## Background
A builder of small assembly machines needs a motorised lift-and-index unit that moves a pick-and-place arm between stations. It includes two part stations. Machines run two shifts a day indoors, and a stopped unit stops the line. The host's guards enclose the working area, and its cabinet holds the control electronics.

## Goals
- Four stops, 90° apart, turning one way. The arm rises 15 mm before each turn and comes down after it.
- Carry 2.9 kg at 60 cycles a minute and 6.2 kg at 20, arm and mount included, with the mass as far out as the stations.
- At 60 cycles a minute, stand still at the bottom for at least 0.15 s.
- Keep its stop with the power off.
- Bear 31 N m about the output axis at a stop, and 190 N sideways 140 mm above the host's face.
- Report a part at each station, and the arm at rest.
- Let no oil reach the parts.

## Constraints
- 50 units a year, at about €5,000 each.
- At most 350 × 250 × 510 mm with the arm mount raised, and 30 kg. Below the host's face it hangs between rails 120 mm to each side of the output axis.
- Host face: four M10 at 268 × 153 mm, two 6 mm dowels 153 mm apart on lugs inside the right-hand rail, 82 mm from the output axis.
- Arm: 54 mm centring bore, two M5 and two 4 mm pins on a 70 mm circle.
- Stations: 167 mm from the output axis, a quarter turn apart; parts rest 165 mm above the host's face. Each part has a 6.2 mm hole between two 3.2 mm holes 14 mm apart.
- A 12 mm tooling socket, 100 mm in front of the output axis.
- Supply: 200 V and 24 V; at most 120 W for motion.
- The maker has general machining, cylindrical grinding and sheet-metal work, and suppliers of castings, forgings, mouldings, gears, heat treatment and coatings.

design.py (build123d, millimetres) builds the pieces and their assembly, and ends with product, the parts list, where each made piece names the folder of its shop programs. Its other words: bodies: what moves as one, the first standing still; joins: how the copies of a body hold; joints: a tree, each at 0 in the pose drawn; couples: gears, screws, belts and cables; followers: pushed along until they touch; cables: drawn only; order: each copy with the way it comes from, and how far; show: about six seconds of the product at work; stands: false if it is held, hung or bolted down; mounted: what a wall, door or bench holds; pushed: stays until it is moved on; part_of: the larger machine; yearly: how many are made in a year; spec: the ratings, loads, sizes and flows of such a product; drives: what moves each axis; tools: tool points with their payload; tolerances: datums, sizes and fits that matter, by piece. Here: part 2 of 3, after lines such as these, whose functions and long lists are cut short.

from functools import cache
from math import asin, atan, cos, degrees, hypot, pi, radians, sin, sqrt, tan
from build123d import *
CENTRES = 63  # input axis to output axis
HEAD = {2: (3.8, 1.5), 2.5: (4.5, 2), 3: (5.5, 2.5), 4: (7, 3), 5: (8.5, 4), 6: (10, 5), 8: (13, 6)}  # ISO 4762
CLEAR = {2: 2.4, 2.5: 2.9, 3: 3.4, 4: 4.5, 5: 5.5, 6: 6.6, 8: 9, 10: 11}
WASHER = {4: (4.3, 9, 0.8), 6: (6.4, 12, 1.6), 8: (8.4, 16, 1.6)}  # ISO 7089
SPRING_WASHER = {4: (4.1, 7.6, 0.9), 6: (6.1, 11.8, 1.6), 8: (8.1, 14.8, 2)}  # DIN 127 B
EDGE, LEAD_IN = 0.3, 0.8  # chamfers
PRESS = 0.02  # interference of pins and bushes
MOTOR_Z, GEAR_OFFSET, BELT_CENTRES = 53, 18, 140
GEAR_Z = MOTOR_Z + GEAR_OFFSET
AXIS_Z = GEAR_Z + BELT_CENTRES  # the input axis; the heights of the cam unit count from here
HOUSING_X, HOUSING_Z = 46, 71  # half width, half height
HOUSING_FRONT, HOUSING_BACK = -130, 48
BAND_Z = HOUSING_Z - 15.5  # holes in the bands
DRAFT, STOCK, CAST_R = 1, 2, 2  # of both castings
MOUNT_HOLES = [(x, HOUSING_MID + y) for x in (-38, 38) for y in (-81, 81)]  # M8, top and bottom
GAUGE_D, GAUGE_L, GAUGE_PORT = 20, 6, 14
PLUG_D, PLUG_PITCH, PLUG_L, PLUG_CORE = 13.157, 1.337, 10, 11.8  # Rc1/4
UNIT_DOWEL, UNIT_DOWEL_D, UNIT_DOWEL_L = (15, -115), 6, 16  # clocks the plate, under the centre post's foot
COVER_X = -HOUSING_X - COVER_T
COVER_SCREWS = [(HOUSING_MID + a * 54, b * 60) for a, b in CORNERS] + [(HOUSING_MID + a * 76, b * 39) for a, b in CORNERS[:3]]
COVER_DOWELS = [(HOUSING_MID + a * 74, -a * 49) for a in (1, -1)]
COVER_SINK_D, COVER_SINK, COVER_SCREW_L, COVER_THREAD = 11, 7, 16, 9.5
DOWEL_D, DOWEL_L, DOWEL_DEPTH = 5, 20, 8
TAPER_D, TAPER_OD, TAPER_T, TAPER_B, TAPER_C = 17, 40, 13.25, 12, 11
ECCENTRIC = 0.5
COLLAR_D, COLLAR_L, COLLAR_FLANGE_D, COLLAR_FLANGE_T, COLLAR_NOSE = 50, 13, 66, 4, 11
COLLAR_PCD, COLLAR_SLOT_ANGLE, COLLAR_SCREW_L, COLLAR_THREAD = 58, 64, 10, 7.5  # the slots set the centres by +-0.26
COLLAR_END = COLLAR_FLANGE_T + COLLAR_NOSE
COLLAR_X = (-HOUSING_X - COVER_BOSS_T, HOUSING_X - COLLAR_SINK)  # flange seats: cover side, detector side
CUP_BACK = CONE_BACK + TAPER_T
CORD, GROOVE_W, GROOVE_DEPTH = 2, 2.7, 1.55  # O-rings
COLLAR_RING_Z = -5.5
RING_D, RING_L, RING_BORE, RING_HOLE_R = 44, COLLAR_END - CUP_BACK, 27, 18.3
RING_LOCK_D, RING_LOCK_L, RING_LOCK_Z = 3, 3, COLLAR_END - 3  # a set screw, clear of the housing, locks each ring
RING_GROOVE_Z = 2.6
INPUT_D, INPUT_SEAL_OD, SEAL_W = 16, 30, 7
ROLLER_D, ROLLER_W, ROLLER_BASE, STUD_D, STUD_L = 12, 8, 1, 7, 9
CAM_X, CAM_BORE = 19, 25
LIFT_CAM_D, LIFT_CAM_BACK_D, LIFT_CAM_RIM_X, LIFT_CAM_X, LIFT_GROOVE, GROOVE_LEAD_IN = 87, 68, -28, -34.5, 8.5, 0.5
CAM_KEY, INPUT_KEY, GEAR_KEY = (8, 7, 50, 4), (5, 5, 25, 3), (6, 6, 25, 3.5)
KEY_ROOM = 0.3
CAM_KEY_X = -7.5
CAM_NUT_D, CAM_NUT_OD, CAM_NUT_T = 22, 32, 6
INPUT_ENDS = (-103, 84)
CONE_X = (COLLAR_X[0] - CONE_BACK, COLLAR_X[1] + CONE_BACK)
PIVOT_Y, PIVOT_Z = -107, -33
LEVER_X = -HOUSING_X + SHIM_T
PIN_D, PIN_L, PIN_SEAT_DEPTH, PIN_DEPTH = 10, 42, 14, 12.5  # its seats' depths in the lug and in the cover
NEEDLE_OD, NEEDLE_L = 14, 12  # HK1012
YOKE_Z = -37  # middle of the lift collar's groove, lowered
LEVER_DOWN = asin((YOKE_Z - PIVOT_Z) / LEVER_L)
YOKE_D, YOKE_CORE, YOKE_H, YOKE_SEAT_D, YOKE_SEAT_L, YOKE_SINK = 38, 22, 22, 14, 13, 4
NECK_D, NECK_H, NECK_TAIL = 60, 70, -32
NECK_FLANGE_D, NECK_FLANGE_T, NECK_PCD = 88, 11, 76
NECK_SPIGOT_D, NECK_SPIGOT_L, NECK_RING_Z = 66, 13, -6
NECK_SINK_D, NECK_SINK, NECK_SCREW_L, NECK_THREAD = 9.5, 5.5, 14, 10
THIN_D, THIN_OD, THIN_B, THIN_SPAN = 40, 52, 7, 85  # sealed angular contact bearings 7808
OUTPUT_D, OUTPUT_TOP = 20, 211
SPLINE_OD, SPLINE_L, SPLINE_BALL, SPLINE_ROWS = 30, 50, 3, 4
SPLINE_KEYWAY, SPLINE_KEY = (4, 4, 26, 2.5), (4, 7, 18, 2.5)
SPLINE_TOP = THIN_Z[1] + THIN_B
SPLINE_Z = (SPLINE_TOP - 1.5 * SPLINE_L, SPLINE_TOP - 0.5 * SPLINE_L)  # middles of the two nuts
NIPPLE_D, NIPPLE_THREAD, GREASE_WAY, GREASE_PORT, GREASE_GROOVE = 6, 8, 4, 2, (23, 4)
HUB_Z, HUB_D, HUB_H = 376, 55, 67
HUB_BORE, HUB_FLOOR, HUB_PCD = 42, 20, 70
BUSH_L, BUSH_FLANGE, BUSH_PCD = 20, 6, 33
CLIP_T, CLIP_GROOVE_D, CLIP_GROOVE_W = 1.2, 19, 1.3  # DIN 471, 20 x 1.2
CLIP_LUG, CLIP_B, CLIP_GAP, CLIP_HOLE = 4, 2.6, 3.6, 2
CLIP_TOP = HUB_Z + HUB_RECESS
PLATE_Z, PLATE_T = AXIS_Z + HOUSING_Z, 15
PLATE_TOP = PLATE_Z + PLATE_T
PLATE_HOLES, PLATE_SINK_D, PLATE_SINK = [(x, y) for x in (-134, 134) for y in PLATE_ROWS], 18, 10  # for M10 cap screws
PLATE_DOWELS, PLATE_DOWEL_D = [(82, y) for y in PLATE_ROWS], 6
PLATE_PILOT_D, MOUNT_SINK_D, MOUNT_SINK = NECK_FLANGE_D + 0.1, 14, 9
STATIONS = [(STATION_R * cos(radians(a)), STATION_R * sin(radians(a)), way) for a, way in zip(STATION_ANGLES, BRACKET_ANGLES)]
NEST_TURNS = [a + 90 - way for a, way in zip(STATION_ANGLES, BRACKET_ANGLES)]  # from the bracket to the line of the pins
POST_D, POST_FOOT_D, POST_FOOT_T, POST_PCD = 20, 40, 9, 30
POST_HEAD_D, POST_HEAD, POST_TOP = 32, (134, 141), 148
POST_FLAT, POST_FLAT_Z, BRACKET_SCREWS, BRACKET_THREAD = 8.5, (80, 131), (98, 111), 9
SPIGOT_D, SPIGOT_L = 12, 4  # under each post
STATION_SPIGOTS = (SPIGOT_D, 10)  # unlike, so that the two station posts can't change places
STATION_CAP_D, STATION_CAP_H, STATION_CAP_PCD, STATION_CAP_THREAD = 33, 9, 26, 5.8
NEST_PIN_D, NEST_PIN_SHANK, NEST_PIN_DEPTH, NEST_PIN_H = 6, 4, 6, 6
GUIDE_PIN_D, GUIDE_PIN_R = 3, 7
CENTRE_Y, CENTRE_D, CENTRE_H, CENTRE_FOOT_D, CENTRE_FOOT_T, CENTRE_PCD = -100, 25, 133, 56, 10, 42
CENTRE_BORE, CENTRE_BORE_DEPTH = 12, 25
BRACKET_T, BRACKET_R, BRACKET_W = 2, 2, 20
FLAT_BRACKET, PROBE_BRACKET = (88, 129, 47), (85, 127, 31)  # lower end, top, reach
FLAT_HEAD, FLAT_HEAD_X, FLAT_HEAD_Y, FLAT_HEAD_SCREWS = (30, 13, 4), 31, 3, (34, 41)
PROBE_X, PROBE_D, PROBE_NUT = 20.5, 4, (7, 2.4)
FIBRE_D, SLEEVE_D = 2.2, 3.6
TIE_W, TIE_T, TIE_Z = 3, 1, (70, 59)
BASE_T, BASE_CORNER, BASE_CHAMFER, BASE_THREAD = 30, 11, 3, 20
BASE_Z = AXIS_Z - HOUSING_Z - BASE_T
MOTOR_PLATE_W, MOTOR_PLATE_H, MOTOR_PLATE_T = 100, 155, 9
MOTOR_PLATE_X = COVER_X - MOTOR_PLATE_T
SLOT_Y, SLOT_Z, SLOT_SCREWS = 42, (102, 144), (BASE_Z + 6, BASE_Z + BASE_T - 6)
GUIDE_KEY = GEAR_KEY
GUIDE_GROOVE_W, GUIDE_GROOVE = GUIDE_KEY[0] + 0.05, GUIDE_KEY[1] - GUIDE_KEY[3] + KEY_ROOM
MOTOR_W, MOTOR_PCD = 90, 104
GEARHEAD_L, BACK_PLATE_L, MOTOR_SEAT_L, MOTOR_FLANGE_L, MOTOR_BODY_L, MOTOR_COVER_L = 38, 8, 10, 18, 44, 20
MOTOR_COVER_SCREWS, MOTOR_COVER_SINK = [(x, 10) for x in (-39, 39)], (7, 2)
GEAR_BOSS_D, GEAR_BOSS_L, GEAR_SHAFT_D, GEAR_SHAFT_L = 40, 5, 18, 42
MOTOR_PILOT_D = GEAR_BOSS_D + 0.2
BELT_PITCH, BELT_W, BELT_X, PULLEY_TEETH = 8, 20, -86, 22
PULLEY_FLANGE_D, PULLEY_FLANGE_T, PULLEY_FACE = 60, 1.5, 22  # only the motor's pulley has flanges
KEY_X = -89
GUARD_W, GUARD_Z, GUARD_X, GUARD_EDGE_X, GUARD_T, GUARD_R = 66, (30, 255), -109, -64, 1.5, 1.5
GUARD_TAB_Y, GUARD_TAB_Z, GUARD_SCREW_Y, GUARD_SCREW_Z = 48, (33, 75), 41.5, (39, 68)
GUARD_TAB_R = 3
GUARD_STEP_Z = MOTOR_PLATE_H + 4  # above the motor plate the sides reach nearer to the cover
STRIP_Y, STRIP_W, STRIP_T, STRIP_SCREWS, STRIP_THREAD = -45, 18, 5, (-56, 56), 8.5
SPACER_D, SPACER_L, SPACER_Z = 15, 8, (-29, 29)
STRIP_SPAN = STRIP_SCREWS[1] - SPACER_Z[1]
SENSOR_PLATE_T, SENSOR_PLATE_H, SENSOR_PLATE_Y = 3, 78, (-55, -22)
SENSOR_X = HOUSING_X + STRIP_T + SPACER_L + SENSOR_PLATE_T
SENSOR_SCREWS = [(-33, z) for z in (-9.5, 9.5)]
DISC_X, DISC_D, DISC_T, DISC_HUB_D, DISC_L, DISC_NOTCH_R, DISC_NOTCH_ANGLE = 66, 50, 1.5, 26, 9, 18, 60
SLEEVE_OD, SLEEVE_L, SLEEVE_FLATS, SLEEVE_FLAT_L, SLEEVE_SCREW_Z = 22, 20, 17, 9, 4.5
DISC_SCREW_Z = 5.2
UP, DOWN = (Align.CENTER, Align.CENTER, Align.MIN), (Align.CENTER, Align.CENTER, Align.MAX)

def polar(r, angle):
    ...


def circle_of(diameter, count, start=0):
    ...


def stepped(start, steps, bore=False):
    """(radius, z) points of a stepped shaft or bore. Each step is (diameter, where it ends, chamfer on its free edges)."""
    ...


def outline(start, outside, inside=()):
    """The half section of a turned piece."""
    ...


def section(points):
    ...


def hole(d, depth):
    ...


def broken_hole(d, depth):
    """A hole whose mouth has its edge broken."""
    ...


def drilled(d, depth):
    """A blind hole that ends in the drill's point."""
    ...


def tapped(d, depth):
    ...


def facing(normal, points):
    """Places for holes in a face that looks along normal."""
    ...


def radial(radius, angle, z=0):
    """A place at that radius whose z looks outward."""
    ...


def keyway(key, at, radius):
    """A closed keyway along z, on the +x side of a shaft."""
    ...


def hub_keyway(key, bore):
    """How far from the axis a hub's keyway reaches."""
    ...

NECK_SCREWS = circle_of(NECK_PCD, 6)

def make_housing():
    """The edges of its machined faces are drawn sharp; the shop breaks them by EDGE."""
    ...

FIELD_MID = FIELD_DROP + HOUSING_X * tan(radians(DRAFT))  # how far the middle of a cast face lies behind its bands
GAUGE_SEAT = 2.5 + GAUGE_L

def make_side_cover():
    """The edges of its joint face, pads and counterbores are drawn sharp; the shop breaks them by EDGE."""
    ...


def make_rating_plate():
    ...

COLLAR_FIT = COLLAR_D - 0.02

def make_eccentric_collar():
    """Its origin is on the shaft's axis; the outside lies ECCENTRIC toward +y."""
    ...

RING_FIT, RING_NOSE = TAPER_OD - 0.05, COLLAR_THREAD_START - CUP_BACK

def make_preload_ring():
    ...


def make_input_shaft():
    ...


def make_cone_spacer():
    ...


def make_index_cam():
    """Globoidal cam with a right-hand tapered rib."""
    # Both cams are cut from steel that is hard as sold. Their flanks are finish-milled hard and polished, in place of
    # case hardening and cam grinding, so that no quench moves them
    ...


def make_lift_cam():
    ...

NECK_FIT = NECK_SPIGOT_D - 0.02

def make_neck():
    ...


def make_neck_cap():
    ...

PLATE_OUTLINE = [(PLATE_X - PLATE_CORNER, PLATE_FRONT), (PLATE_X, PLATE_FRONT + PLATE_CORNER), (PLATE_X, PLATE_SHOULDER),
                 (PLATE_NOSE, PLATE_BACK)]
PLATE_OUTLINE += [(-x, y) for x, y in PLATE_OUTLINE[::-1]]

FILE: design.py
POST_SCREWS = [(x + u, y + v) for x, y, way in STATIONS for u, v in circle_of(POST_PCD, 4, way)]
CENTRE_SCREWS = [(u, CENTRE_Y + v) for u, v in circle_of(CENTRE_PCD, 4)]
POST_SEATS = [(x, y, d) for (x, y, _), d in zip(STATIONS, STATION_SPIGOTS)] + [(0, CENTRE_Y, SPIGOT_D)]
POST_THREAD, SEAT_DEPTH = 10, SPIGOT_L + 1


def make_plate():
    with BuildPart() as plate:
        with BuildSketch():
            Polygon(*PLATE_OUTLINE, align=None)
        extrude(amount=PLATE_T)
        chamfer(plate.edges().filter_by(Plane.XY), EDGE)
        with Locations((0, 0, PLATE_T)):
            broken_hole(PLATE_PILOT_D, PLATE_T)
            with Locations(*PLATE_HOLES):
                broken_hole(PLATE_SINK_D, PLATE_SINK)
                hole(CLEAR[10], PLATE_T)
            with Locations(*MOUNT_HOLES):
                broken_hole(MOUNT_SINK_D, MOUNT_SINK)
                hole(CLEAR[8], PLATE_T)
            with Locations(*PLATE_DOWELS):
                hole(PLATE_DOWEL_D, PLATE_T)
            with Locations(UNIT_DOWEL):
                hole(UNIT_DOWEL_D + PRESS, PLATE_T)
            for x, y, d in POST_SEATS:
                with Locations((x, y)):
                    hole(d, SEAT_DEPTH)
            with Locations(*POST_SCREWS):
                tapped(4, POST_THREAD)
            with Locations(*CENTRE_SCREWS):
                hole(6, PLATE_T)
        with facing((0, 0, -1), [(0, 0, 0)]):
            Cone(PLATE_PILOT_D / 2, PLATE_PILOT_D / 2 + LEAD_IN, LEAD_IN, align=DOWN, mode=Mode.SUBTRACT)
    return plate.part


def spigot(d):
    return d - 0.05, 0, 0.5


POST_OUTLINES = [outline(-SPIGOT_L, [spigot(d), (POST_FOOT_D, POST_FOOT_T, EDGE), (POST_D, POST_HEAD[0], 0),
                                     (POST_HEAD_D, POST_HEAD[1], EDGE), (POST_D - 0.1, POST_TOP, 0.5)]) for d in STATION_SPIGOTS]


def cap_screws(turn=0):
    return circle_of(STATION_CAP_PCD, 4, 45 + turn)


def guide_pins(turn=0):
    return circle_of(2 * GUIDE_PIN_R, 2, turn)


def post_of(station):
    """The bracket's flat looks along +x; the nest's holes are turned from there."""
    with BuildPart() as post:
        revolve(section(POST_OUTLINES[station]), Axis.Z)
        with Locations((POST_FLAT, 0, POST_FLAT_Z[0])):
            Box(POST_D, POST_D, POST_FLAT_Z[1] - POST_FLAT_Z[0], align=(Align.MIN, Align.CENTER, Align.MIN), mode=Mode.SUBTRACT)
        with Locations(*[radial(POST_FLAT, 0, z) for z in BRACKET_SCREWS]):
            tapped(4, BRACKET_THREAD)
        with Locations(*[(x, y, POST_FOOT_T) for x, y in circle_of(POST_PCD, 4)]):
            hole(CLEAR[4], POST_FOOT_T)
        with Locations(*[(x, y, POST_HEAD[1]) for x, y in cap_screws(NEST_TURNS[station])]):
            hole(CLEAR[2.5], POST_HEAD[1] - POST_HEAD[0])
        with Locations((0, 0, POST_TOP)):
            drilled(NEST_PIN_SHANK, NEST_PIN_DEPTH + 1)
            with Locations(*guide_pins(NEST_TURNS[station])):
                drilled(GUIDE_PIN_D, NEST_PIN_DEPTH + 1)
    return post.part


def make_station_post():
    with BuildPart() as post:
        add(post_of(0))
    return post.part


def make_probe_post():
    with BuildPart() as post:
        add(post_of(1))
    return post.part


STATION_CAP_OUTLINE = outline(0, [(STATION_CAP_D, STATION_CAP_H, 0.5)], [(POST_D, STATION_CAP_H, 0.5)])


@cache
def make_station_cap():
    with BuildPart() as cap:
        revolve(section(STATION_CAP_OUTLINE), Axis.Z)
        with facing((0, 0, -1), [(x, y, 0) for x, y in cap_screws()]):
            tapped(2.5, STATION_CAP_THREAD)
    return cap.part


NEST_PIN_OUTLINE = [*stepped(-NEST_PIN_DEPTH, [(NEST_PIN_SHANK + PRESS, 0, 0.4), (NEST_PIN_D, NEST_PIN_H / 2, 0)]), (1, NEST_PIN_H),
                    (0, NEST_PIN_H), (0, -NEST_PIN_DEPTH)]
GUIDE_PIN_OUTLINE = [*stepped(-NEST_PIN_DEPTH, [(GUIDE_PIN_D + PRESS, NEST_PIN_H / 2, 0.4)])[:2],
                     ((GUIDE_PIN_D + PRESS) / 2, NEST_PIN_H / 2), (0.5, NEST_PIN_H - 1), (0, NEST_PIN_H - 1), (0, -NEST_PIN_DEPTH)]


@cache
def make_nest_pin():
    with BuildPart() as pin:
        revolve(section(NEST_PIN_OUTLINE), Axis.Z)
    return pin.part


@cache
def make_guide_pin():
    with BuildPart() as pin:
        revolve(section(GUIDE_PIN_OUTLINE), Axis.Z)
    return pin.part


CENTRE_OUTLINE = outline(-SPIGOT_L, [spigot(SPIGOT_D), (CENTRE_FOOT_D, CENTRE_FOOT_T, EDGE), (CENTRE_D, CENTRE_H, 0.5)])


def make_centre_post():
    with BuildPart() as post:
        revolve(section(CENTRE_OUTLINE), Axis.Z)
        with Locations((0, 0, CENTRE_H)):
            drilled(CENTRE_BORE, CENTRE_BORE_DEPTH)
        with Locations(*[(x, y, CENTRE_FOOT_T) for x, y in circle_of(CENTRE_PCD, 4)]):
            hole(CLEAR[6], CENTRE_FOOT_T)
    return post.part


def angle_bracket(low, top, reach, holes):
    """Its back lies on x = 0 and its top on z = 0. Low and top count from the plate; holes are (x, y, d) in the upper leg."""
    with BuildPart() as bracket:
        with BuildSketch(Plane.XZ) as side:
            Polygon((0, low), (BRACKET_T, low), (BRACKET_T, top - BRACKET_T), (reach, top - BRACKET_T), (reach, top),
                    (0, top), align=None)
            fillet(side.vertices().sort_by_distance((0, top))[0], BRACKET_R + BRACKET_T)
            fillet(side.vertices().sort_by_distance((BRACKET_T, top - BRACKET_T))[0], BRACKET_R)
        extrude(amount=BRACKET_W / 2, both=True)
        with Locations(*[radial(BRACKET_T, 0, z) for z in BRACKET_SCREWS]):
            hole(CLEAR[4], BRACKET_T)
        for x, y, d in holes:
            with Locations((x, y, top)):
                hole(d, BRACKET_T)
    return bracket.part.translate((0, 0, -top))


FLAT_BRACKET_HOLES = [(x, FLAT_HEAD_Y, 2) for x in FLAT_HEAD_SCREWS]
PROBE_BRACKET_HOLES = [(PROBE_X, 0, CLEAR[4])]


def make_head_bracket():
    with BuildPart() as bracket:
        add(angle_bracket(*FLAT_BRACKET, FLAT_BRACKET_HOLES))
    return bracket.part


def make_probe_bracket():
    with BuildPart() as bracket:
        add(angle_bracket(*PROBE_BRACKET, PROBE_BRACKET_HOLES))
    return bracket.part


# ======== Motor mount and guard

BASE_OUTLINE = [(COVER_X, HOUSING_FRONT), (HOUSING_X, HOUSING_FRONT), (HOUSING_X, HOUSING_BACK),
                (COVER_X + BASE_CORNER, HOUSING_BACK), (COVER_X, HOUSING_BACK - BASE_CORNER)]
SLOT_HOLES = [(way * SLOT_Y - CENTRES, z) for way in (-1, 1) for z in SLOT_SCREWS]


def guide_keyway():
    with BuildSketch(Plane(origin=(COVER_X + GUIDE_KEY[3], -CENTRES, BASE_T / 2), x_dir=(0, 0, 1), z_dir=(-1, 0, 0))) as slot:
        SlotOverall(GUIDE_KEY[2], GUIDE_KEY[0])
    return slot.sketch


def make_motor_base():
    with BuildPart() as base:
        with BuildSketch() as plan:
            Polygon(*BASE_OUTLINE, align=None)
            chamfer([v for v in plan.vertices() if v.X > 0 or v.Y < 0], BASE_CHAMFER)
        extrude(amount=BASE_T)
        with Locations(*[(x, y, BASE_T) for x, y in MOUNT_HOLES]):
            hole(CLEAR[8], BASE_T)
        with facing((-1, 0, 0), [(COVER_X, y, z - BASE_Z) for y, z in SLOT_HOLES]):
            tapped(8, BASE_THREAD)
        extrude(guide_keyway(), amount=GUIDE_KEY[3], mode=Mode.SUBTRACT)
    return base.part


MOTOR_HOLES = circle_of(MOTOR_PCD, 4, 45)
GUARD_SCREWS = [(way * GUARD_SCREW_Y, z) for way in (-1, 1) for z in GUARD_SCREW_Z]


def make_motor_plate():
    """The motor's side lies on z = 0, the lower edge on y = 0."""
    with BuildPart() as plate:
        with BuildSketch():
            Rectangle(MOTOR_PLATE_W, MOTOR_PLATE_H, align=(Align.CENTER, Align.MIN))
            with Locations((0, GEAR_Z)):
                Circle(MOTOR_PILOT_D / 2, mode=Mode.SUBTRACT)
            with Locations(*[(way * SLOT_Y, sum(SLOT_Z) / 2) for way in (-1, 1)]):
                SlotCenterToCenter(SLOT_Z[1] - SLOT_Z[0], CLEAR[8], rotation=90, mode=Mode.SUBTRACT)
        extrude(amount=MOTOR_PLATE_T)
        with Locations((0, GEAR_Z, 0)):
            Box(GUIDE_GROOVE_W, MOTOR_PLATE_H, GUIDE_GROOVE, align=(Align.CENTER, Align.MIN, Align.MIN), mode=Mode.SUBTRACT)
        with Locations(*[(x, MOTOR_Z + y, MOTOR_PLATE_T) for x, y in MOTOR_HOLES]):
            hole(8, MOTOR_PLATE_T)
        with Locations(*[(x, y, MOTOR_PLATE_T) for x, y in GUARD_SCREWS]):
            hole(4, MOTOR_PLATE_T)
    return plate.part


GUARD_DEPTH, GUARD_FULL_DEPTH = MOTOR_PLATE_X - GUARD_X, GUARD_EDGE_X - GUARD_X
GUARD_BEND = GUARD_R + GUARD_T
GUARD_GAP = 0.3  # between a flange's edge and the motor plate
GUARD_EDGE = GUARD_DEPTH - GUARD_GAP
GUARD_RELIEF = 2


def guard_side(way):
    """One side above its bend, with its tab, which a relief slot frees."""
    x, front, back = GUARD_W / 2, GUARD_TAB_Z[1] + GUARD_RELIEF, GUARD_Z[1] - GUARD_BEND
    root = GUARD_DEPTH - GUARD_BEND
    with BuildPart() as side:
        with BuildSketch(Plane.YZ.offset(way * (x - GUARD_T / 2))):
            Polygon((GUARD_TAB_Z[0], GUARD_BEND), (back, GUARD_BEND), (back, GUARD_FULL_DEPTH), (GUARD_STEP_Z, GUARD_FULL_DEPTH),
                    (GUARD_STEP_Z, GUARD_EDGE), (front, GUARD_EDGE), (front, root - 1), (GUARD_TAB_Z[1], root - 1),
                    (GUARD_TAB_Z[1], root), (GUARD_TAB_Z[0], root), align=None)
        extrude(amount=GUARD_T / 2, both=True)
        with BuildSketch(Plane.XZ.offset(-GUARD_TAB_Z[0])):
            with Locations((way * (x + GUARD_R), root)):
                Circle(GUARD_BEND)
                Circle(GUARD_R, mode=Mode.SUBTRACT)
            with Locations((way * (x + GUARD_R - GUARD_BEND / 2), GUARD_DEPTH - GUARD_BEND / 2)):
                Rectangle(GUARD_BEND, GUARD_BEND, mode=Mode.INTERSECT)
            with Locations((way * (x + GUARD_R + GUARD_TAB_Y) / 2, GUARD_DEPTH - GUARD_T / 2)):
                Rectangle(GUARD_TAB_Y - x - GUARD_R, GUARD_T)
        extrude(amount=GUARD_TAB_Z[0] - GUARD_TAB_Z[1])
        fillet(side.edges().filter_by(Axis.Z).filter_by(lambda edge: abs(edge.center().X) > GUARD_SCREW_Y), GUARD_TAB_R)
        rim = side.edges().filter_by(Axis.X, reverse=True).filter_by(lambda edge: edge.center().Y > front - EDGE)
        tip = side.edges().filter_by(lambda edge: abs(edge.center().X) > GUARD_TAB_Y - EDGE)
        chamfer(rim.filter_by_position(Axis.Z, 2 * GUARD_BEND, GUARD_FULL_DEPTH + EDGE) + tip, EDGE)
    return side.part


def make_belt_guard():
    """Its outer face lies on z = 0, y is the height above the floor, and the flanges rise toward +z.
    The flanges' cut edges are broken before painting."""
    half, low, high = GUARD_W / 2, *GUARD_Z
    with BuildPart() as guard:
        # face and sides
        with BuildSketch(Plane.XZ.offset(-low - GUARD_BEND)):
            RectangleRounded(GUARD_W, 4 * GUARD_DEPTH, GUARD_BEND, align=(Align.CENTER, Align.MIN))
            with Locations((0, GUARD_T)):
                RectangleRounded(GUARD_W - 2 * GUARD_T, 4 * GUARD_DEPTH, GUARD_R, align=(Align.CENTER, Align.MIN),
                                 mode=Mode.SUBTRACT)
            Rectangle(GUARD_W, GUARD_BEND, align=(Align.CENTER, Align.MIN), mode=Mode.INTERSECT)
        extrude(amount=-(high - low - 2 * GUARD_BEND))
        add([guard_side(way) for way in (1, -1)])
        # top and bottom
        for end, way, depth in ((low, 1, GUARD_EDGE), (high, -1, GUARD_FULL_DEPTH)):
            with BuildSketch(Plane.YZ):
                with Locations((end + way * GUARD_BEND, GUARD_BEND)):
                    Circle(GUARD_BEND)
                    Circle(GUARD_R, mode=Mode.SUBTRACT)
                with Locations((end + way * GUARD_BEND / 2, GUARD_BEND / 2)):
                    Rectangle(GUARD_BEND, GUARD_BEND, mode=Mode.INTERSECT)
            extrude(amount=half - GUARD_BEND, both=True)
            with BuildPart() as leg:
                with Locations((0, end + way * GUARD_T / 2, GUARD_BEND)):
                    Box(2 * (half - GUARD_BEND), GUARD_T, depth - GUARD_BEND, align=UP)
                chamfer(leg.edges().filter_by(Axis.Z) + leg.edges().filter_by(Axis.X).group_by(Axis.Z)[-1], EDGE)
        with Locations(*[(x, y, GUARD_DEPTH) for x, y in GUARD_SCREWS]):
            hole(CLEAR[4], GUARD_T)
    return guard.part


# ======== Timing detector

@cache
def make_detector_strip():
    """The foot of one spacer, which stands on its origin."""
    with BuildPart() as strip:
        with BuildSketch():
            with Locations((0, STRIP_SPAN / 2)):
                RectangleRounded(STRIP_W, STRIP_SPAN + STRIP_W, 4)
        extrude(amount=STRIP_T)
        with Locations((0, STRIP_SPAN, STRIP_T)):
            hole(CLEAR[6], STRIP_T)
        with Locations((0, 0, STRIP_T)):
            hole(5, STRIP_T)
    return strip.part


SPACER_OUTLINE = outline(0, [(SPACER_D, SPACER_L, EDGE)], [(CLEAR[5], SPACER_L, 0)])


@cache
def make_detector_spacer():
    with BuildPart() as spacer:
        revolve(section(SPACER_OUTLINE), Axis.Z)
    return spacer.part


SENSOR_PLATE_OUTLINE = [(SENSOR_PLATE_Y[0], -SENSOR_PLATE_H / 2), (STRIP_Y + 8, -SENSOR_PLATE_H / 2),
                        (SENSOR_PLATE_Y[1], -SENSOR_PLATE_H / 4)]
SENSOR_PLATE_OUTLINE += [(y, -z) for y, z in SENSOR_PLATE_OUTLINE[::-1]]
SENSOR_PLATE_R = 4


def make_sensor_plate():
    with BuildPart() as plate:
        with BuildSketch() as shape:
            Polygon(*SENSOR_PLATE_OUTLINE, align=None)
            fillet(shape.vertices(), SENSOR_PLATE_R)
        extrude(amount=SENSOR_PLATE_T)
        with Locations(*[(STRIP_Y, z, SENSOR_PLATE_T) for z in SPACER_Z]):
            hole(CLEAR[5], SENSOR_PLATE_T)
        with Locations(*[(y, z, SENSOR_PLATE_T) for y, z in SENSOR_SCREWS]):
            hole(3, SENSOR_PLATE_T)
    return plate.part


DISC_OUTLINE = outline(0, [(DISC_D, DISC_T, 0.2), (DISC_HUB_D, DISC_L, EDGE)], [(INPUT_D + 0.03, DISC_L, 0.5)])
DISC_NOTCH = [polar(r, 180 + way * DISC_NOTCH_ANGLE / 2)
              for r, way in ((DISC_D * 0.8, -1), (DISC_NOTCH_R / cos(radians(DISC_NOTCH_ANGLE / 2)), -1),
                            (DISC_NOTCH_R / cos(radians(DISC_NOTCH_ANGLE / 2)), 1), (DISC_D * 0.8, 1))]
DISC_NOTCH_FILLET = 3.5


def disc_notch():
    with BuildSketch() as notch:
        Polygon(*DISC_NOTCH, align=None)
        fillet(notch.vertices(), DISC_NOTCH_FILLET)
    return notch.sketch


def make_timing_disc():
    """The notch opens the sensor's beam during the dwell."""
    with BuildPart() as disc:
        revolve(section(DISC_OUTLINE), Axis.Z)
        extrude(disc_notch(), amount=DISC_T, dir=(0, 0, 1), mode=Mode.SUBTRACT)
        with Locations(radial(DISC_HUB_D / 2, 0, DISC_SCREW_Z)):
            hole(4, DISC_HUB_D / 2)
    return disc.part


SLEEVE_SEAT = INPUT_ENDS[1] - DISC_X - DISC_L + 0.5
SLEEVE_OUTLINE = [*stepped(0, [(SLEEVE_OD, SLEEVE_L, 0.5)]), (0, SLEEVE_L), (0, SLEEVE_SEAT),
                  *stepped(0, [(INPUT_D + 0.03, SLEEVE_SEAT, 0.5)], bore=True)[:2][::-1]]
SLEEVE_OUTLINE.insert(-2, ((INPUT_D + 0.03) / 2, SLEEVE_SEAT))


def make_hand_sleeve():
    """Its flats take a spanner, to turn the cams by hand when setting up."""
    with BuildPart() as sleeve:
        revolve(section(SLEEVE_OUTLINE), Axis.Z)
        with Locations(*[radial(SLEEVE_FLATS / 2, a, SLEEVE_L) for a in (0, 180)]):
            Box(2 * SLEEVE_FLAT_L, SLEEVE_OD, SLEEVE_OD, align=UP, mode=Mode.SUBTRACT)
        with Locations(radial(SLEEVE_OD / 2, 0, SLEEVE_SCREW_Z)):
            hole(4, SLEEVE_OD / 2)
    return sleeve.part


# ======== Bought parts

def hexagon_socket(across_flats, z):
    with BuildSketch(Plane.XY.offset(z)) as socket:
        RegularPolygon(across_flats / 2, 6, major_radius=False)
    return socket.sketch


@cache
def make_cap_screw(d, length):
    with BuildPart() as screw:
        revolve(section([(0, -length), (0.4 * d, -length), (d / 2, 0.1 * d - length), (d / 2, 0), (HEAD[d][0] / 2, 0),
                         (HEAD[d][0] / 2, 0.9 * d), (HEAD[d][0] / 2 - 0.1 * d, d), (0, d)]), Axis.Z)
        extrude(hexagon_socket(HEAD[d][1], d), amount=-0.55 * d, mode=Mode.SUBTRACT)
    return screw.part


@cache
def make_button_screw(d, length):
    with BuildPart() as screw:
        with BuildSketch(Plane.XZ):
            with BuildLine():
                Polyline((0.4 * d, 0.55 * d), (0, 0.55 * d), (0, -length), (0.4 * d, -length), (d / 2, 0.1 * d - length),
                         (d / 2, 0), (0.95 * d, 0), (0.95 * d, 0.08 * d))
                RadiusArc((0.95 * d, 0.08 * d), (0.4 * d, 0.55 * d), -d)
            make_face()
        revolve(axis=Axis.Z)
        extrude(hexagon_socket(0.6 * d, 0.55 * d), amount=-0.33 * d, mode=Mode.SUBTRACT)
    return screw.part


@cache
def make_set_screw(d, length):
    with BuildPart() as screw:
        revolve(section([(0, -length), (0.38 * d, -length), (d / 2, 0.12 * d - length), (d / 2, 0), (0, 0)]), Axis.Z)
        extrude(hexagon_socket(d / 2, 0), amount=-0.4 * length, mode=Mode.SUBTRACT)
    return screw.part


@cache
def make_washer(bore, outside, thick):
    with BuildPart() as washer:
        Cylinder(outside / 2, thick, align=UP)
        Hole(bore / 2)
    return washer.part


@cache
def make_spring_washer(d):
    bore, outside, thick = SPRING_WASHER[d]
    with BuildPart() as washer:
        add(make_washer(bore, outside, thick))
        Box(outside, thick / 2, 2 * thick, align=(Align.MIN, Align.CENTER, Align.CENTER), mode=Mode.SUBTRACT)
    return washer.part


@cache
def make_dowel(d, length):
    with BuildPart() as pin:
        revolve(section(outline(0, [(d, length, 0.1 * d)])), Axis.Z)
    return pin.part


@cache
def make_key(key):
    with BuildPart() as part:
        with BuildSketch():
            SlotOverall(key[2], key[0])
        extrude(amount=key[1])
        chamfer(part.edges().filter_by(Plane.XY), EDGE)
    return part.part


@cache
def make_o_ring(d):
    """As it lies in the groove of a spigot of that diameter."""
    with BuildPart() as ring:
        Torus(d / 2 - GROOVE_DEPTH + CORD / 2, CORD / 2)
    return ring.part


@cache
def make_lip_seal(d, outside, w):
    """Its back lies on z = 0 and its lip faces the oil at +z."""
    r, h = d / 2, (outside - d) / 2
    shell = [(0.93, 0), (1, 0.1), (1, 0.9), (0.93, 1), (0.76, 1), (0.72, 0.95), (0.72, 0.28)]
    lip = [(0.3, 0.28), (0.25, 0.42), (0.3, 0.56), (0.36, 0.8), (0.3, 0.95), (0.23, 0.95), (0, 0.72), (0.205, 0.28), (0.22, 0)]
    with BuildPart() as seal:
        revolve(section([(r + a * h, b * w) for a, b in shell] + [(r + a * w, b * w) for a, b in lip]), Axis.Z)
    return seal.part


# Bearing 30203: where its cones meet, and how its rollers lie
TAPER_APEX, TAPER_CUP_ANGLE, TAPER_LEAN, TAPER_ROLLERS, TAPER_REACH = -66.06, 13.13, 11.05, 14, 74.33


@cache
def make_taper_cup():
    slope = tan(radians(TAPER_CUP_ANGLE))
    with BuildPart() as cup:
        Cylinder(TAPER_OD / 2, TAPER_C, align=UP)
        fillet(cup.edges().filter_by(GeomType.CIRCLE).sort_by(Axis.Z)[0], 1)
        Cone(0.04 - TAPER_APEX * slope, 0.04 + (TAPER_C - TAPER_APEX) * slope, TAPER_C, align=UP, mode=Mode.SUBTRACT)
    return cup.part


@cache
def make_taper_cone():
    half = radians(TAPER_CUP_ANGLE - TAPER_LEAN)
    slope, long, front = tan(radians(TAPER_LEAN) - half), 0.66 * TAPER_B, TAPER_T - TAPER_B
    low, high = TAPER_T - 0.87 * TAPER_B, TAPER_T - 0.19 * TAPER_B
    r_low, r_high = [(z - TAPER_APEX) * slope + 0.2 for z in (low, high)]
    with BuildPart() as cone:
        revolve(section([(TAPER_D / 2, front), (r_low + 0.6, front), (r_low + 0.6, low), (r_low, low), (r_high, high),
                         (r_high + 1.8, high), (r_high + 1.8, TAPER_T),
                         (TAPER_D / 2 + 1, TAPER_T), (TAPER_D / 2, TAPER_T - 1)]), Axis.Z)
        with Locations(*[Rot(0, 0, 360 * k / TAPER_ROLLERS) * Pos(0, 0, TAPER_APEX) * Rot(0, TAPER_LEAN, 0)
                         * Pos(0, 0, TAPER_REACH) for k in range(TAPER_ROLLERS)]):
            Cone((TAPER_REACH - long / 2) * tan(half), (TAPER_REACH + long / 2) * tan(half), long)
    return cone.part


THIN_PITCH, THIN_BALL, THIN_BALLS, THIN_GAP = (THIN_D + THIN_OD) / 2, 3, 24, 3.6
THIN_SEAL_T, THIN_SEAL_Z = 0.6, 0.4


@cache
def make_thin_outer_ring():
    """With a seal at each side."""
    land, lip = THIN_PITCH + THIN_GAP / 2, THIN_PITCH - THIN_GAP / 2 + 0.2
    bore = [(land, THIN_SEAL_Z, 0), (lip, THIN_SEAL_Z + THIN_SEAL_T, 0), (land, THIN_B - THIN_SEAL_Z - THIN_SEAL_T, 0),
            (lip, THIN_B - THIN_SEAL_Z, 0), (land, THIN_B, 0)]
    with BuildPart() as ring:
        revolve(section(outline(0, [(THIN_OD, THIN_B, 0.4)], bore)), Axis.Z)
        with Locations((0, 0, THIN_B / 2)):
            Torus(THIN_PITCH / 2, THIN_BALL / 2 + 0.03, mode=Mode.SUBTRACT)
    return ring.part


@cache
def make_thin_inner_ring():
    with BuildPart() as ring:
        revolve(section(outline(0, [(THIN_PITCH - THIN_GAP / 2, THIN_B, 0)], [(THIN_D, THIN_B, 0.4)])), Axis.Z)
        with Locations(*[Rot(0, 0, 360 * (k + 0.5) / THIN_BALLS) * Pos(THIN_PITCH / 2, 0, THIN_B / 2) for k in range(THIN_BALLS)]):
            Sphere(THIN_BALL / 2)
    return ring.part


def make_needle_bearing():
    with BuildPart() as bearing:
        revolve(section(outline(0, [(NEEDLE_OD, NEEDLE_L, 0.5)], [(PIN_D + 0.02, NEEDLE_L, 0.5)])), Axis.Z)
    return bearing.part


@cache
def make_follower():
    top = ROLLER_BASE + ROLLER_W
    with BuildPart() as follower:
        revolve(section(outline(-STUD_L, [(STUD_D, 0, 0.6), (ROLLER_D - 2, ROLLER_BASE, 0), (ROLLER_D, top, 0.5)])), Axis.Z)
    return follower.part


def make_cam_nut():
    with BuildPart() as nut:
        revolve(section(outline(0, [(CAM_NUT_OD, CAM_NUT_T, 0.5)], [(CAM_NUT_D, CAM_NUT_T, 0.5)])), Axis.Z)
        with PolarLocations(CAM_NUT_OD / 2, 4):
            Box(4, 4, CAM_NUT_T, align=UP, mode=Mode.SUBTRACT)
    return nut.part


SPLINE_BALLS = circle_of(OUTPUT_D + 1, SPLINE_ROWS, 45)
OUTPUT_FOOT = YOKE_Z + YOKE_H / 2 - YOKE_SEAT_L
OUTPUT_THREAD = 14


def make_spline_shaft():
    groove = CLIP_TOP - CLIP_T - AXIS_Z
    steps = [(YOKE_SEAT_D, OUTPUT_FOOT + YOKE_SEAT_L, 0.5), (OUTPUT_D, SPLINE_TOP, 0.5), (OUTPUT_D, groove, 0),
             (CLIP_GROOVE_D, groove + CLIP_GROOVE_W, 0), (OUTPUT_D, OUTPUT_TOP - 1, 0), (OUTPUT_D, OUTPUT_TOP, 0.5)]
    with BuildPart() as shaft:
        revolve(section(outline(OUTPUT_FOOT, steps)), Axis.Z)
        with Locations(*[(x, y, SPLINE_TOP - 3) for x, y in SPLINE_BALLS]):
            hole(SPLINE_BALL + 0.04, SPLINE_TOP - OUTPUT_FOOT)
        with facing((0, 0, -1), [(0, 0, OUTPUT_FOOT)]):
            tapped(6, OUTPUT_THREAD)
        with Locations((0, 0, OUTPUT_TOP)):
            tapped(NIPPLE_D, NIPPLE_THREAD)
            drilled(GREASE_WAY, OUTPUT_TOP - SPLINE_Z[0] + GREASE_PORT)
        with Locations(*[radial(OUTPUT_D / 2, 90, z) for z in SPLINE_Z]):
            hole(GREASE_PORT, OUTPUT_D / 2)
    return shaft.part


@cache
def make_spline_nut():
    with BuildPart() as nut:
        revolve(section(outline(-SPLINE_L / 2, [(SPLINE_OD, SPLINE_L / 2, 0.5)], [(OUTPUT_D + 0.1, SPLINE_L / 2, 0.5)])), Axis.Z)
        Cylinder(GREASE_GROOVE[0] / 2, GREASE_GROOVE[1], mode=Mode.SUBTRACT)
        with Locations(*SPLINE_BALLS):  # the rows of balls
            Cylinder(SPLINE_BALL / 2, SPLINE_L - 10)
        extrude(keyway(SPLINE_KEYWAY, 0, SPLINE_OD / 2), amount=SPLINE_KEYWAY[1], mode=Mode.SUBTRACT)
    return nut.part


NIPPLE_L, NIPPLE_FLATS, NIPPLE_BODY = 5.5, 7, 3  # DIN 71412 A
NIPPLE_HEAD = [(0, 0), (3, 0), (2.45, 1.4), (2.45, 2.8), (3.25, 3.8), (3.25, 4.9), (1.6, 7.5), (0, 7.5)]


def make_grease_nipple():
    with BuildPart() as nipple:
        Cylinder(NIPPLE_D / 2, NIPPLE_L, align=DOWN)
        chamfer(nipple.edges().group_by(Axis.Z)[0], 0.6)
        with BuildSketch():
            RegularPolygon(NIPPLE_FLATS / 2, 6, major_radius=False, rotation=30)
        extrude(amount=NIPPLE_BODY)
        revolve(section([(r, NIPPLE_BODY + z) for r, z in NIPPLE_HEAD]), Axis.Z)
        with Locations((0, 0, NIPPLE_BODY + NIPPLE_HEAD[-1][1])):
            Cylinder(1, 1, mode=Mode.SUBTRACT)
            with Locations((0, 0, -0.9)):
                Sphere(0.9)  # the ball that closes it
        with Locations((0, 0, NIPPLE_BODY)):
            hole(2.5, NIPPLE_BODY + NIPPLE_L)
    return nipple.part

def make_circlip():
    inner, lug = CLIP_GROOVE_D / 2, (CLIP_GAP + CLIP_LUG) / 2
    with BuildPart() as clip:
        with BuildSketch() as flat:
            with Locations((0, 0.2 * CLIP_B)):  # the ring thins toward its lugs
                Circle(inner + 0.8 * CLIP_B)
            with Locations((-lug, -0.6 * inner), (lug, -0.6 * inner)):
                Rectangle(CLIP_LUG, inner + CLIP_LUG, align=(Align.CENTER, Align.MAX))
            Circle(inner + CLIP_LUG, mode=Mode.INTERSECT)
            Circle(inner, mode=Mode.SUBTRACT)
            Rectangle(CLIP_GAP, inner + 2 * CLIP_LUG, align=(Align.CENTER, Align.MAX), mode=Mode.SUBTRACT)
            fillet(flat.vertices(), 0.15 * CLIP_B)
            with Locations(*[(x, -sqrt((inner + CLIP_LUG - CLIP_HOLE) ** 2 - lug ** 2)) for x in (-lug, lug)]):  # for the pliers
                Circle(CLIP_HOLE / 2, mode=Mode.SUBTRACT)
        extrude(amount=CLIP_T)
    return clip.part


BUSH_SCREWS = circle_of(BUSH_PCD, 6, 30)
BUSH_CONE = ((OUTPUT_D / 2 + 2.5, BUSH_FLANGE), (OUTPUT_D / 2 + 1, BUSH_L))


def make_locking_bush():
    """The inner cone, as tightened: the screws draw the outer ring down it, so that it grips the shaft and the ring spreads."""
    with BuildPart() as bush:
        revolve(section([*stepped(0, [(OUTPUT_D - 2 * PRESS, BUSH_L, 0.4)], bore=True), *BUSH_CONE[::-1],
                         (HUB_BORE / 2 - 0.5, BUSH_FLANGE), (HUB_BORE / 2 - 0.5, 0)]), Axis.Z)
        with Locations(*[(x, y, BUSH_FLANGE) for x, y in BUSH_SCREWS]):
            hole(4, BUSH_FLANGE)
        Box(HUB_BORE, 1.5, BUSH_L, align=(Align.MIN, Align.CENTER, Align.MIN), mode=Mode.SUBTRACT)
    return bush.part


def make_locking_ring():
    (wide, low), (narrow, top) = BUSH_CONE
    with BuildPart() as ring:
        revolve(section([*stepped(low + 2, [(HUB_BORE + 2 * PRESS, top, LEAD_IN)]), (narrow, top),
                         (wide - 2 * (wide - narrow) / (top - low), low + 2)]), Axis.Z)
        with Locations(*[(x, y, BUSH_L) for x, y in BUSH_SCREWS]):
            hole(CLEAR[4], BUSH_L)
        Box(HUB_BORE, 1.5, BUSH_L, align=(Align.MIN, Align.CENTER, Align.MIN), mode=Mode.SUBTRACT)
    return ring.part


def make_oil_gauge():
    with BuildPart() as gauge:
        revolve(section([(0, GAUGE_L - 1), (6.5, GAUGE_L - 1), (7.5, GAUGE_L), (GAUGE_D / 2 + 0.1, GAUGE_L),
                         (GAUGE_D / 2 + 0.1, 0.6), (GAUGE_D / 2 - 0.5, 0), (7, 0), (7, 3), (0, 3)]), Axis.Z)
    return gauge.part


@cache
def make_oil_plug():
    with BuildPart() as plug:
        revolve(section(outline(-PLUG_L, [(PLUG_D, 0, LEAD_IN)])), Axis.Z)
        extrude(hexagon_socket(7, 0), amount=-5, mode=Mode.SUBTRACT)
    return plug.part


def motor_frame(z):
    with BuildSketch(Plane.XY.offset(z)) as frame:
        RectangleRounded(MOTOR_W, MOTOR_W, 4)
        with Locations(*MOTOR_HOLES):
            Circle(4.25, mode=Mode.SUBTRACT)
    return frame.sketch


def make_gearhead():
    """Its mounting face lies on z = 0, the motor's axis is z, and the shaft points to -z."""
    with BuildPart() as case:
        extrude(motor_frame(0), amount=GEARHEAD_L)
        with Locations((0, GEAR_OFFSET, 0)):
            Cylinder(GEAR_BOSS_D / 2, GEAR_BOSS_L, align=DOWN)
        with Locations((0, GEAR_OFFSET, GEARHEAD_L - 6)):
            hole(GEAR_SHAFT_D + 0.06, GEARHEAD_L + GEAR_BOSS_L)
    return case.part


def make_gearhead_back_plate():
    with BuildPart() as plate:
        extrude(motor_frame(GEARHEAD_L), amount=BACK_PLATE_L)
    return plate.part


def make_gearhead_shaft():
    with BuildPart() as shaft:
        revolve(section(outline(-GEAR_SHAFT_L, [(GEAR_SHAFT_D, GEARHEAD_L - 6.05, 0.5)])), Axis.Z)
        extrude(keyway(GEAR_KEY, KEY_X - COVER_X, GEAR_SHAFT_D / 2), amount=GEAR_KEY[1], mode=Mode.SUBTRACT)
    return shaft.part


MOTOR_START = GEARHEAD_L + BACK_PLATE_L
MOTOR_END = MOTOR_START + MOTOR_FLANGE_L + MOTOR_BODY_L + MOTOR_COVER_L
SOCKET_Y, SOCKET = 14, (20, 4, 9)  # the socket on top of the rear cover


def make_motor():
    with BuildPart() as motor:
        extrude(motor_frame(MOTOR_START), amount=MOTOR_FLANGE_L)
        with BuildSketch(Plane.XY.offset(MOTOR_START + MOTOR_FLANGE_L)) as body:
            Rectangle(MOTOR_W - 4, MOTOR_W - 4)
            chamfer(body.vertices(), 23)
        extrude(amount=MOTOR_BODY_L)
        with BuildSketch(Plane.XY.offset(MOTOR_END - MOTOR_COVER_L)) as rear:
            Rectangle(MOTOR_W, MOTOR_W)
            chamfer(rear.vertices(), 18)
            fillet(rear.vertices(), 3)
        extrude(amount=MOTOR_COVER_L)
        fillet(motor.faces().sort_by(Axis.Z)[-1].edges(), 1.5)
        with BuildSketch(Plane.XY.offset(MOTOR_START + MOTOR_SEAT_L)):  # room for the screws' heads and the key
            with Locations(*[(x * 1.1, y * 1.1) for x, y in MOTOR_HOLES]):
                RectangleRounded(23, 23, 8)
        extrude(amount=MOTOR_END, mode=Mode.SUBTRACT)
        with Locations((0, 0, MOTOR_END)):
            hole(66, 0.4)
            with Locations(*MOTOR_COVER_SCREWS):
                hole(*MOTOR_COVER_SINK)
        with Locations(*[(x, y, MOTOR_END - MOTOR_COVER_SINK[1]) for x, y in MOTOR_COVER_SCREWS]):  # the rear cover's screws
            add(make_button_screw(3, 6))
        with Locations((SOCKET_Y, MOTOR_W / 2, MOTOR_END - 7)):
            Box(SOCKET[0], 2 * SOCKET[1], SOCKET[2], mode=Mode.SUBTRACT)
    return motor.part


def make_motor_socket():
    with BuildPart() as socket:
        with Locations((SOCKET_Y, MOTOR_W / 2 - SOCKET[1], MOTOR_END - 7)):
            Box(SOCKET[0], SOCKET[1] + 1, SOCKET[2], align=(Align.CENTER, Align.MIN, Align.CENTER))
        with Locations((SOCKET_Y, MOTOR_W / 2, MOTOR_END - 7)):
            Box(SOCKET[0] - 2, 4, SOCKET[2] - 3, mode=Mode.SUBTRACT)
            Box(3, 4, SOCKET[2] - 2, align=(Align.CENTER, Align.CENTER, Align.MIN), mode=Mode.SUBTRACT)
    return socket.part


PULLEY_R = PULLEY_TEETH * BELT_PITCH / (2 * pi)
PULLEY_STEP = 360 / PULLEY_TEETH
BELT_LAND, BELT_BACK, BELT_TOOTH = 0.69, 1.55, [(0.96, 3.17), (1.76, 2.61), (2.37, 1.56), (2.9, 0)]
PULLEY_GROOVE = 3.45
PULLEY_ROOT_R = PULLEY_R - BELT_LAND - PULLEY_GROOVE
BELT_TEETH = PULLEY_TEETH + 2 * BELT_CENTRES // BELT_PITCH
PULLEY_SCREW_L, PULLEY_SCREW_ANGLES = 10, (0, 5 * PULLEY_STEP)  # each in the floor of a groove


def pulley(bore, key, flanged):
    """It has no hub; the middle of its teeth lies on z = 0."""
    with BuildSketch() as groove:
        Polygon((0.3, 2.95), (-PULLEY_GROOVE, 2.35), (-PULLEY_GROOVE, -2.35), (0.3, -2.95), align=None)
        fillet(groove.vertices().sort_by(Axis.X)[:2], 2.3)
    with BuildPart() as wheel:
        with BuildSketch():
            Circle(PULLEY_R - BELT_LAND)
            with PolarLocations(PULLEY_R - BELT_LAND, PULLEY_TEETH):
                add(groove.sketch, mode=Mode.SUBTRACT)
        extrude(amount=PULLEY_FACE / 2, both=True)
        if flanged:
            with Locations(*[(0, 0, way * (PULLEY_FACE + PULLEY_FLANGE_T) / 2) for way in (1, -1)]):
                Cylinder(PULLEY_FLANGE_D / 2, PULLEY_FLANGE_T)
        Hole(bore / 2 + 0.01)
        Box(hub_keyway(key, bore), key[0], 2 * PULLEY_FACE, align=(Align.MIN, Align.CENTER, Align.CENTER), mode=Mode.SUBTRACT)
        with Locations(*[radial(PULLEY_R, a) for a in PULLEY_SCREW_ANGLES]):
            hole(5, PULLEY_R)
    return wheel.part


def make_input_pulley():
    return pulley(INPUT_D, INPUT_KEY, flanged=False)


def make_motor_pulley():
    return pulley(GEAR_SHAFT_D, GEAR_KEY, flanged=True)


def belt_point(s, h):
    """The point s along the belt from the lower pulley's +x side, and h outside the pitch line."""
    laps, s = divmod(s, BELT_TEETH * BELT_PITCH / 2)
    turn = max(s - BELT_CENTRES, 0) / PULLEY_R
    x, y = (PULLEY_R + h) * cos(turn), min(s, BELT_CENTRES) + (PULLEY_R + h) * sin(turn)
    return (-x, BELT_CENTRES - y) if laps % 2 else (x, y)


def make_belt():
    tooth = [(-u, depth) for u, depth in BELT_TOOTH[::-1]] + BELT_TOOTH
    with BuildPart() as belt:
        with BuildSketch():
            with Locations((0, BELT_CENTRES / 2)):
                SlotCenterToCenter(BELT_CENTRES, 2 * (PULLEY_R + BELT_BACK), rotation=90)
            Polygon(*[belt_point((k + 0.5) * BELT_PITCH + u, -BELT_LAND - depth) for k in range(BELT_TEETH) for u, depth in tooth],
                    align=None, mode=Mode.SUBTRACT)
        extrude(amount=BELT_W / 2, both=True)
    return belt.part


SENSOR_W, SENSOR_H, SENSOR_Y, SENSOR_SLOT, SENSOR_EAR_T = 12, 7, (-40, -19), 5, 3


def make_slot_sensor():
    """It stands on z = 0, in the sensor plate's coordinates; the slot opens toward the shaft."""
    with BuildPart() as sensor:
        with Locations((sum(SENSOR_Y) / 2, 0, 0)):
            Box(SENSOR_Y[1] - SENSOR_Y[0], SENSOR_H, SENSOR_W, align=UP)
        with BuildSketch():
            with Locations((SENSOR_SCREWS[0][0], 0)):
                SlotOverall(26, 7, rotation=90)
        extrude(amount=SENSOR_EAR_T)
        with Locations((SENSOR_Y[1], 0, DISC_X + DISC_T / 2 - SENSOR_X)):
            Box(18, SENSOR_H, SENSOR_SLOT, mode=Mode.SUBTRACT)
        with Locations(*[(y, z, SENSOR_EAR_T) for y, z in SENSOR_SCREWS]):
            hole(3.2, SENSOR_EAR_T)
        with Locations((SENSOR_Y[0], 0, SENSOR_W / 2 + 0.5)):
            Box(8, 4, 8, mode=Mode.SUBTRACT)
    return sensor.part


PLUG_END = SENSOR_Y[0] - 9


def make_sensor_plug():
    with BuildPart() as plug:
        with Locations((SENSOR_Y[0], 0, SENSOR_W / 2 + 0.5)):
            Box(SENSOR_Y[0] - PLUG_END, SENSOR_H + 1, SENSOR_W, align=(Align.MAX, Align.CENTER, Align.CENTER))
            fillet(plug.edges().filter_by(Axis.X), 2)
            Box(4, 4 + 2 * PRESS, 8 + 2 * PRESS, align=(Align.MIN, Align.CENTER, Align.CENTER))
    return plug.part


def make_flat_fibre_head():
    with BuildPart() as head:
        with Locations((FLAT_HEAD_X, FLAT_HEAD_Y, 0)):
            Box(*FLAT_HEAD, align=UP)
        fillet(head.edges().filter_by(Axis.Z), 1)
        with Locations(*[(x, FLAT_HEAD_Y, FLAT_HEAD[2]) for x in FLAT_HEAD_SCREWS]):
            hole(4.2, 2.2)
            hole(2.2, FLAT_HEAD[2])
    return head.part


def make_fibre_probe():
    """Its origin is level with the top of the bracket."""
    with BuildPart() as probe:
        revolve(section(outline(-9, [(3, -7, 0), (PROBE_D, 5, EDGE), (2.6, 9, 0.2)])), Axis.Z)
    return probe.part


@cache
def make_probe_nut():
    with BuildPart() as nut:
        extrude(hexagon_socket(PROBE_NUT[0], 0), amount=PROBE_NUT[1])
        Hole(PROBE_D / 2)
    return nut.part


# Where the fibres lie against a post; length and width of their loop
TIE_LOOP = (POST_D / 2 + FIBRE_D / 2 + 0.3, 2 * FIBRE_D + 1.4, FIBRE_D + 0.8)
TIE_HEAD = 4.5


@cache
def make_post_tie():
    """The fibres pass on its +x side."""
    r, long, wide = TIE_LOOP
    with BuildPart() as tie:
        with BuildSketch():
            Circle(POST_D / 2 + TIE_T)
            with Locations((r, 0)):
                SlotOverall(long + 2 * TIE_T, wide + 2 * TIE_T, rotation=90)
            with PolarLocations(POST_D / 2 + TIE_HEAD / 2 + 0.2, 1, start_angle=45):
                Rectangle(TIE_HEAD, TIE_HEAD)
            Circle(POST_D / 2, mode=Mode.SUBTRACT)
            with Locations((r, 0)):
                SlotOverall(long, wide, rotation=90, mode=Mode.SUBTRACT)
        extrude(amount=TIE_W / 2, both=True)
    return tie.part


def make_fibre_tie():
    _, long, wide = TIE_LOOP
    with BuildPart() as tie:
        with BuildSketch():
            SlotOverall(long + 2 * TIE_T, wide + 2 * TIE_T)
            with Locations((0, (wide + TIE_HEAD) / 2)):
                Rectangle(TIE_HEAD, TIE_HEAD)
            SlotOverall(long, wide, mode=Mode.SUBTRACT)
        extrude(amount=TIE_W / 2, both=True)
    return tie.part


LEAD_PLUG_D, LEAD_PLUG_L = 7, 12


def make_lead_plug():
    """The lead enters at z = 0; the keyed mouth looks down"""
    with BuildPart() as plug:
        revolve(section(outline(-LEAD_PLUG_L, [(LEAD_PLUG_D, -3, 0.5), (LEAD_PLUG_D - 2, 0, 0.5)])), Axis.Z)
        with facing((0, 0, -1), [(0, 0, -LEAD_PLUG_L)]):
            hole(LEAD_PLUG_D - 2, 5)
            Box(LEAD_PLUG_D - 1, 1, 5, align=(Align.MIN, Align.CENTER, Align.MAX), mode=Mode.SUBTRACT)
    return plug.part


# ======== Places

def along_input(x, way=1, z=AXIS_Z, y=-CENTRES):
    """On an axis along x; the piece's z looks toward way, and its y is up."""
    return Plane(origin=(x, y, z), x_dir=(0, way, 0), z_dir=(way, 0, 0)).location


UNIT = Pos(0, 0, AXIS_Z)
NECK = Pos(0, 0, PLATE_Z)
HUB = Pos(0, 0, HUB_Z)
COLLARS = [along_input(COLLAR_X[0], -1), along_input(COLLAR_X[1])]
CUPS = [place * Pos(0, 0, CUP_BACK) * Rot(180, 0, 0) for place in COLLARS]
LEVER = along_input(LEVER_X, 1, AXIS_Z + PIVOT_Z, PIVOT_Y) * Rot(0, 0, degrees(LEVER_DOWN))
MOTOR = along_input(COVER_X, 1, MOTOR_Z)
GEAR_TURN = PULLEY_STEP / 2  # a run of the belt is half a tooth longer than a whole number of teeth
PULLEYS = [along_input(BELT_X), along_input(BELT_X, 1, GEAR_Z) * Rot(0, 0, GEAR_TURN)]
POSTS = [Pos(x, y, PLATE_TOP) * Rot(0, 0, way) for x, y, way in STATIONS]
NESTS = [post * Rot(0, 0, turn) for post, turn in zip(POSTS, NEST_TURNS)]
POST_FEET = [Pos(x, y, PLATE_TOP + POST_FOOT_T) for x, y in POST_SCREWS]
CENTRE_FEET = [Pos(x, y, PLATE_TOP + CENTRE_FOOT_T) for x, y in CENTRE_SCREWS]
HEAD_BRACKET, PROBE_MOUNT = POSTS[0] * Pos(POST_FLAT, 0, FLAT_BRACKET[1]), POSTS[1] * Pos(POST_FLAT, 0, PROBE_BRACKET[1])
BRACKET_SEATS = [post * radial(POST_FLAT + BRACKET_T, 0, z) for post in POSTS for z in BRACKET_SCREWS]
SLOT_SEATS = [along_input(MOTOR_PLATE_X, -1, z, y) for y, z in SLOT_HOLES]
BASE_SEATS = [Pos(x, y, BASE_Z) * Rot(180, 0, 0) for x, y in MOUNT_HOLES]
SENSOR = along_input(SENSOR_X)
TIE_TURNS = (145, -35)  # the side of each post on which its fibres lie
TIES = [Pos(x, y, PLATE_TOP + z) * Rot(0, 0, turn) for (x, y, _), z, turn in zip(STATIONS, TIE_Z, TIE_TURNS)]
FIBRE_TIE = Pos(-102, -155, 386) * Rot(0, 0, 135) * Rot(90, 0, 0) * Rot(0, 90, 0)
LEAD_END = (72, -48, 100)
FRONT = Rot(90, 0, 0)


def pulley_screws(place, bore, key):
    """One set screw bears on the key, the other on the shaft."""
    return [place * radial(r + PULLEY_SCREW_L, a)
            for r, a in zip((hub_keyway(key, bore) - KEY_ROOM, bore / 2), PULLEY_SCREW_ANGLES)]


def on_washer(d):
    return Pos(0, 0, WASHER[d][2])


def on_both_washers(d):
    return Pos(0, 0, WASHER[d][2] + SPRING_WASHER[d][2])


if __name__ == "__main__":
    assembly = Compound(children=[
        UNIT * make_housing(),  # Housing-1
        along_input(-HOUSING_X, -1, AXIS_Z, 0) * make_side_cover(),  # Side cover-1
        *[along_input(COVER_X + COVER_SINK, -1, AXIS_Z + z, y) * make_cap_screw(6, COVER_SCREW_L)
          for y, z in COVER_SCREWS],  # Cover screw
        *[along_input(DOWEL_DEPTH - HOUSING_X, -1, AXIS_Z + z, y) * make_dowel(DOWEL_D, DOWEL_L)
          for y, z in COVER_DOWELS],  # Cover dowel
        Pos(0, HOUSING_FRONT + GAUGE_SEAT, AXIS_Z) * FRONT * make_oil_gauge(),  # Oil gauge-1
        Pos(0, HOUSING_FRONT, AXIS_Z - BAND_Z) * FRONT * make_oil_plug(),  # Drain plug-1
        Pos(0, HOUSING_FRONT, AXIS_Z + BAND_Z) * FRONT * make_oil_plug(),  # Filler plug-1
        Pos(0, HOUSING_BACK - FIELD_MID, AXIS_Z) * Rot(0, 0, -DRAFT) * Rot(-90, 0, 0) * make_rating_plate(),  # Rating plate-1
        *[place * make_eccentric_collar() for place in COLLARS],  # Eccentric collar
        *[place * Pos(0, ECCENTRIC, COLLAR_RING_Z) * make_o_ring(COLLAR_FIT) for place in COLLARS],  # Collar O-ring
        *[place * Pos(x, y + ECCENTRIC, COLLAR_FLANGE_T) * make_cap_screw(4, COLLAR_SCREW_L) for place in COLLARS
          for x, y in circle_of(COLLAR_PCD, 4, 45)],  # Collar screw
        *[place * Pos(0, 0, CUP_BACK) * make_preload_ring() for place in COLLARS],  # Preload ring
        *[place * Pos(0, 0, CUP_BACK + RING_GROOVE_Z) * make_o_ring(RING_FIT) for place in COLLARS],  # Ring O-ring
        *[place * radial(RING_D / 2 + RING_LOCK_L, 90, RING_LOCK_Z) * make_set_screw(RING_LOCK_D, RING_LOCK_L)
          for place in COLLARS],  # Ring set screw
        *[place * Pos(0, 0, COLLAR_END) * Rot(180, 0, 0) * make_lip_seal(INPUT_D, INPUT_SEAL_OD, SEAL_W)
          for place in COLLARS],  # Input seal
        *[place * make_taper_cup() for place in CUPS],  # Input bearing cup
        *[place * make_taper_cone() for place in CUPS],  # Input bearing cone
        along_input(0) * make_input_shaft(),  # Input shaft-1
        along_input(0) * make_index_cam(),  # Index cam-1
        along_input(LIFT_CAM_X) * make_lift_cam(),  # Lift cam-1
        along_input(CAM_KEY_X) * radial(CAM_BORE / 2 - CAM_KEY[3], 0) * make_key(CAM_KEY),  # Cam key-1
        along_input(LIFT_CAM_X, -1) * make_cam_nut(),  # Cam nut-1
        along_input(CONE_X[0]) * make_cone_spacer(),  # Cone spacer-1
        NECK * make_neck(),  # Neck-1
        NECK * Pos(0, 0, NECK_RING_Z) * make_o_ring(NECK_FIT),  # Neck O-ring-1
        *[NECK * Pos(x, y, NECK_FLANGE_T - NECK_SINK) * make_cap_screw(5, NECK_SCREW_L) for x, y in NECK_SCREWS],  # Neck screw
        NECK * Pos(0, 0, NECK_H) * make_neck_cap(),  # Neck cap-1
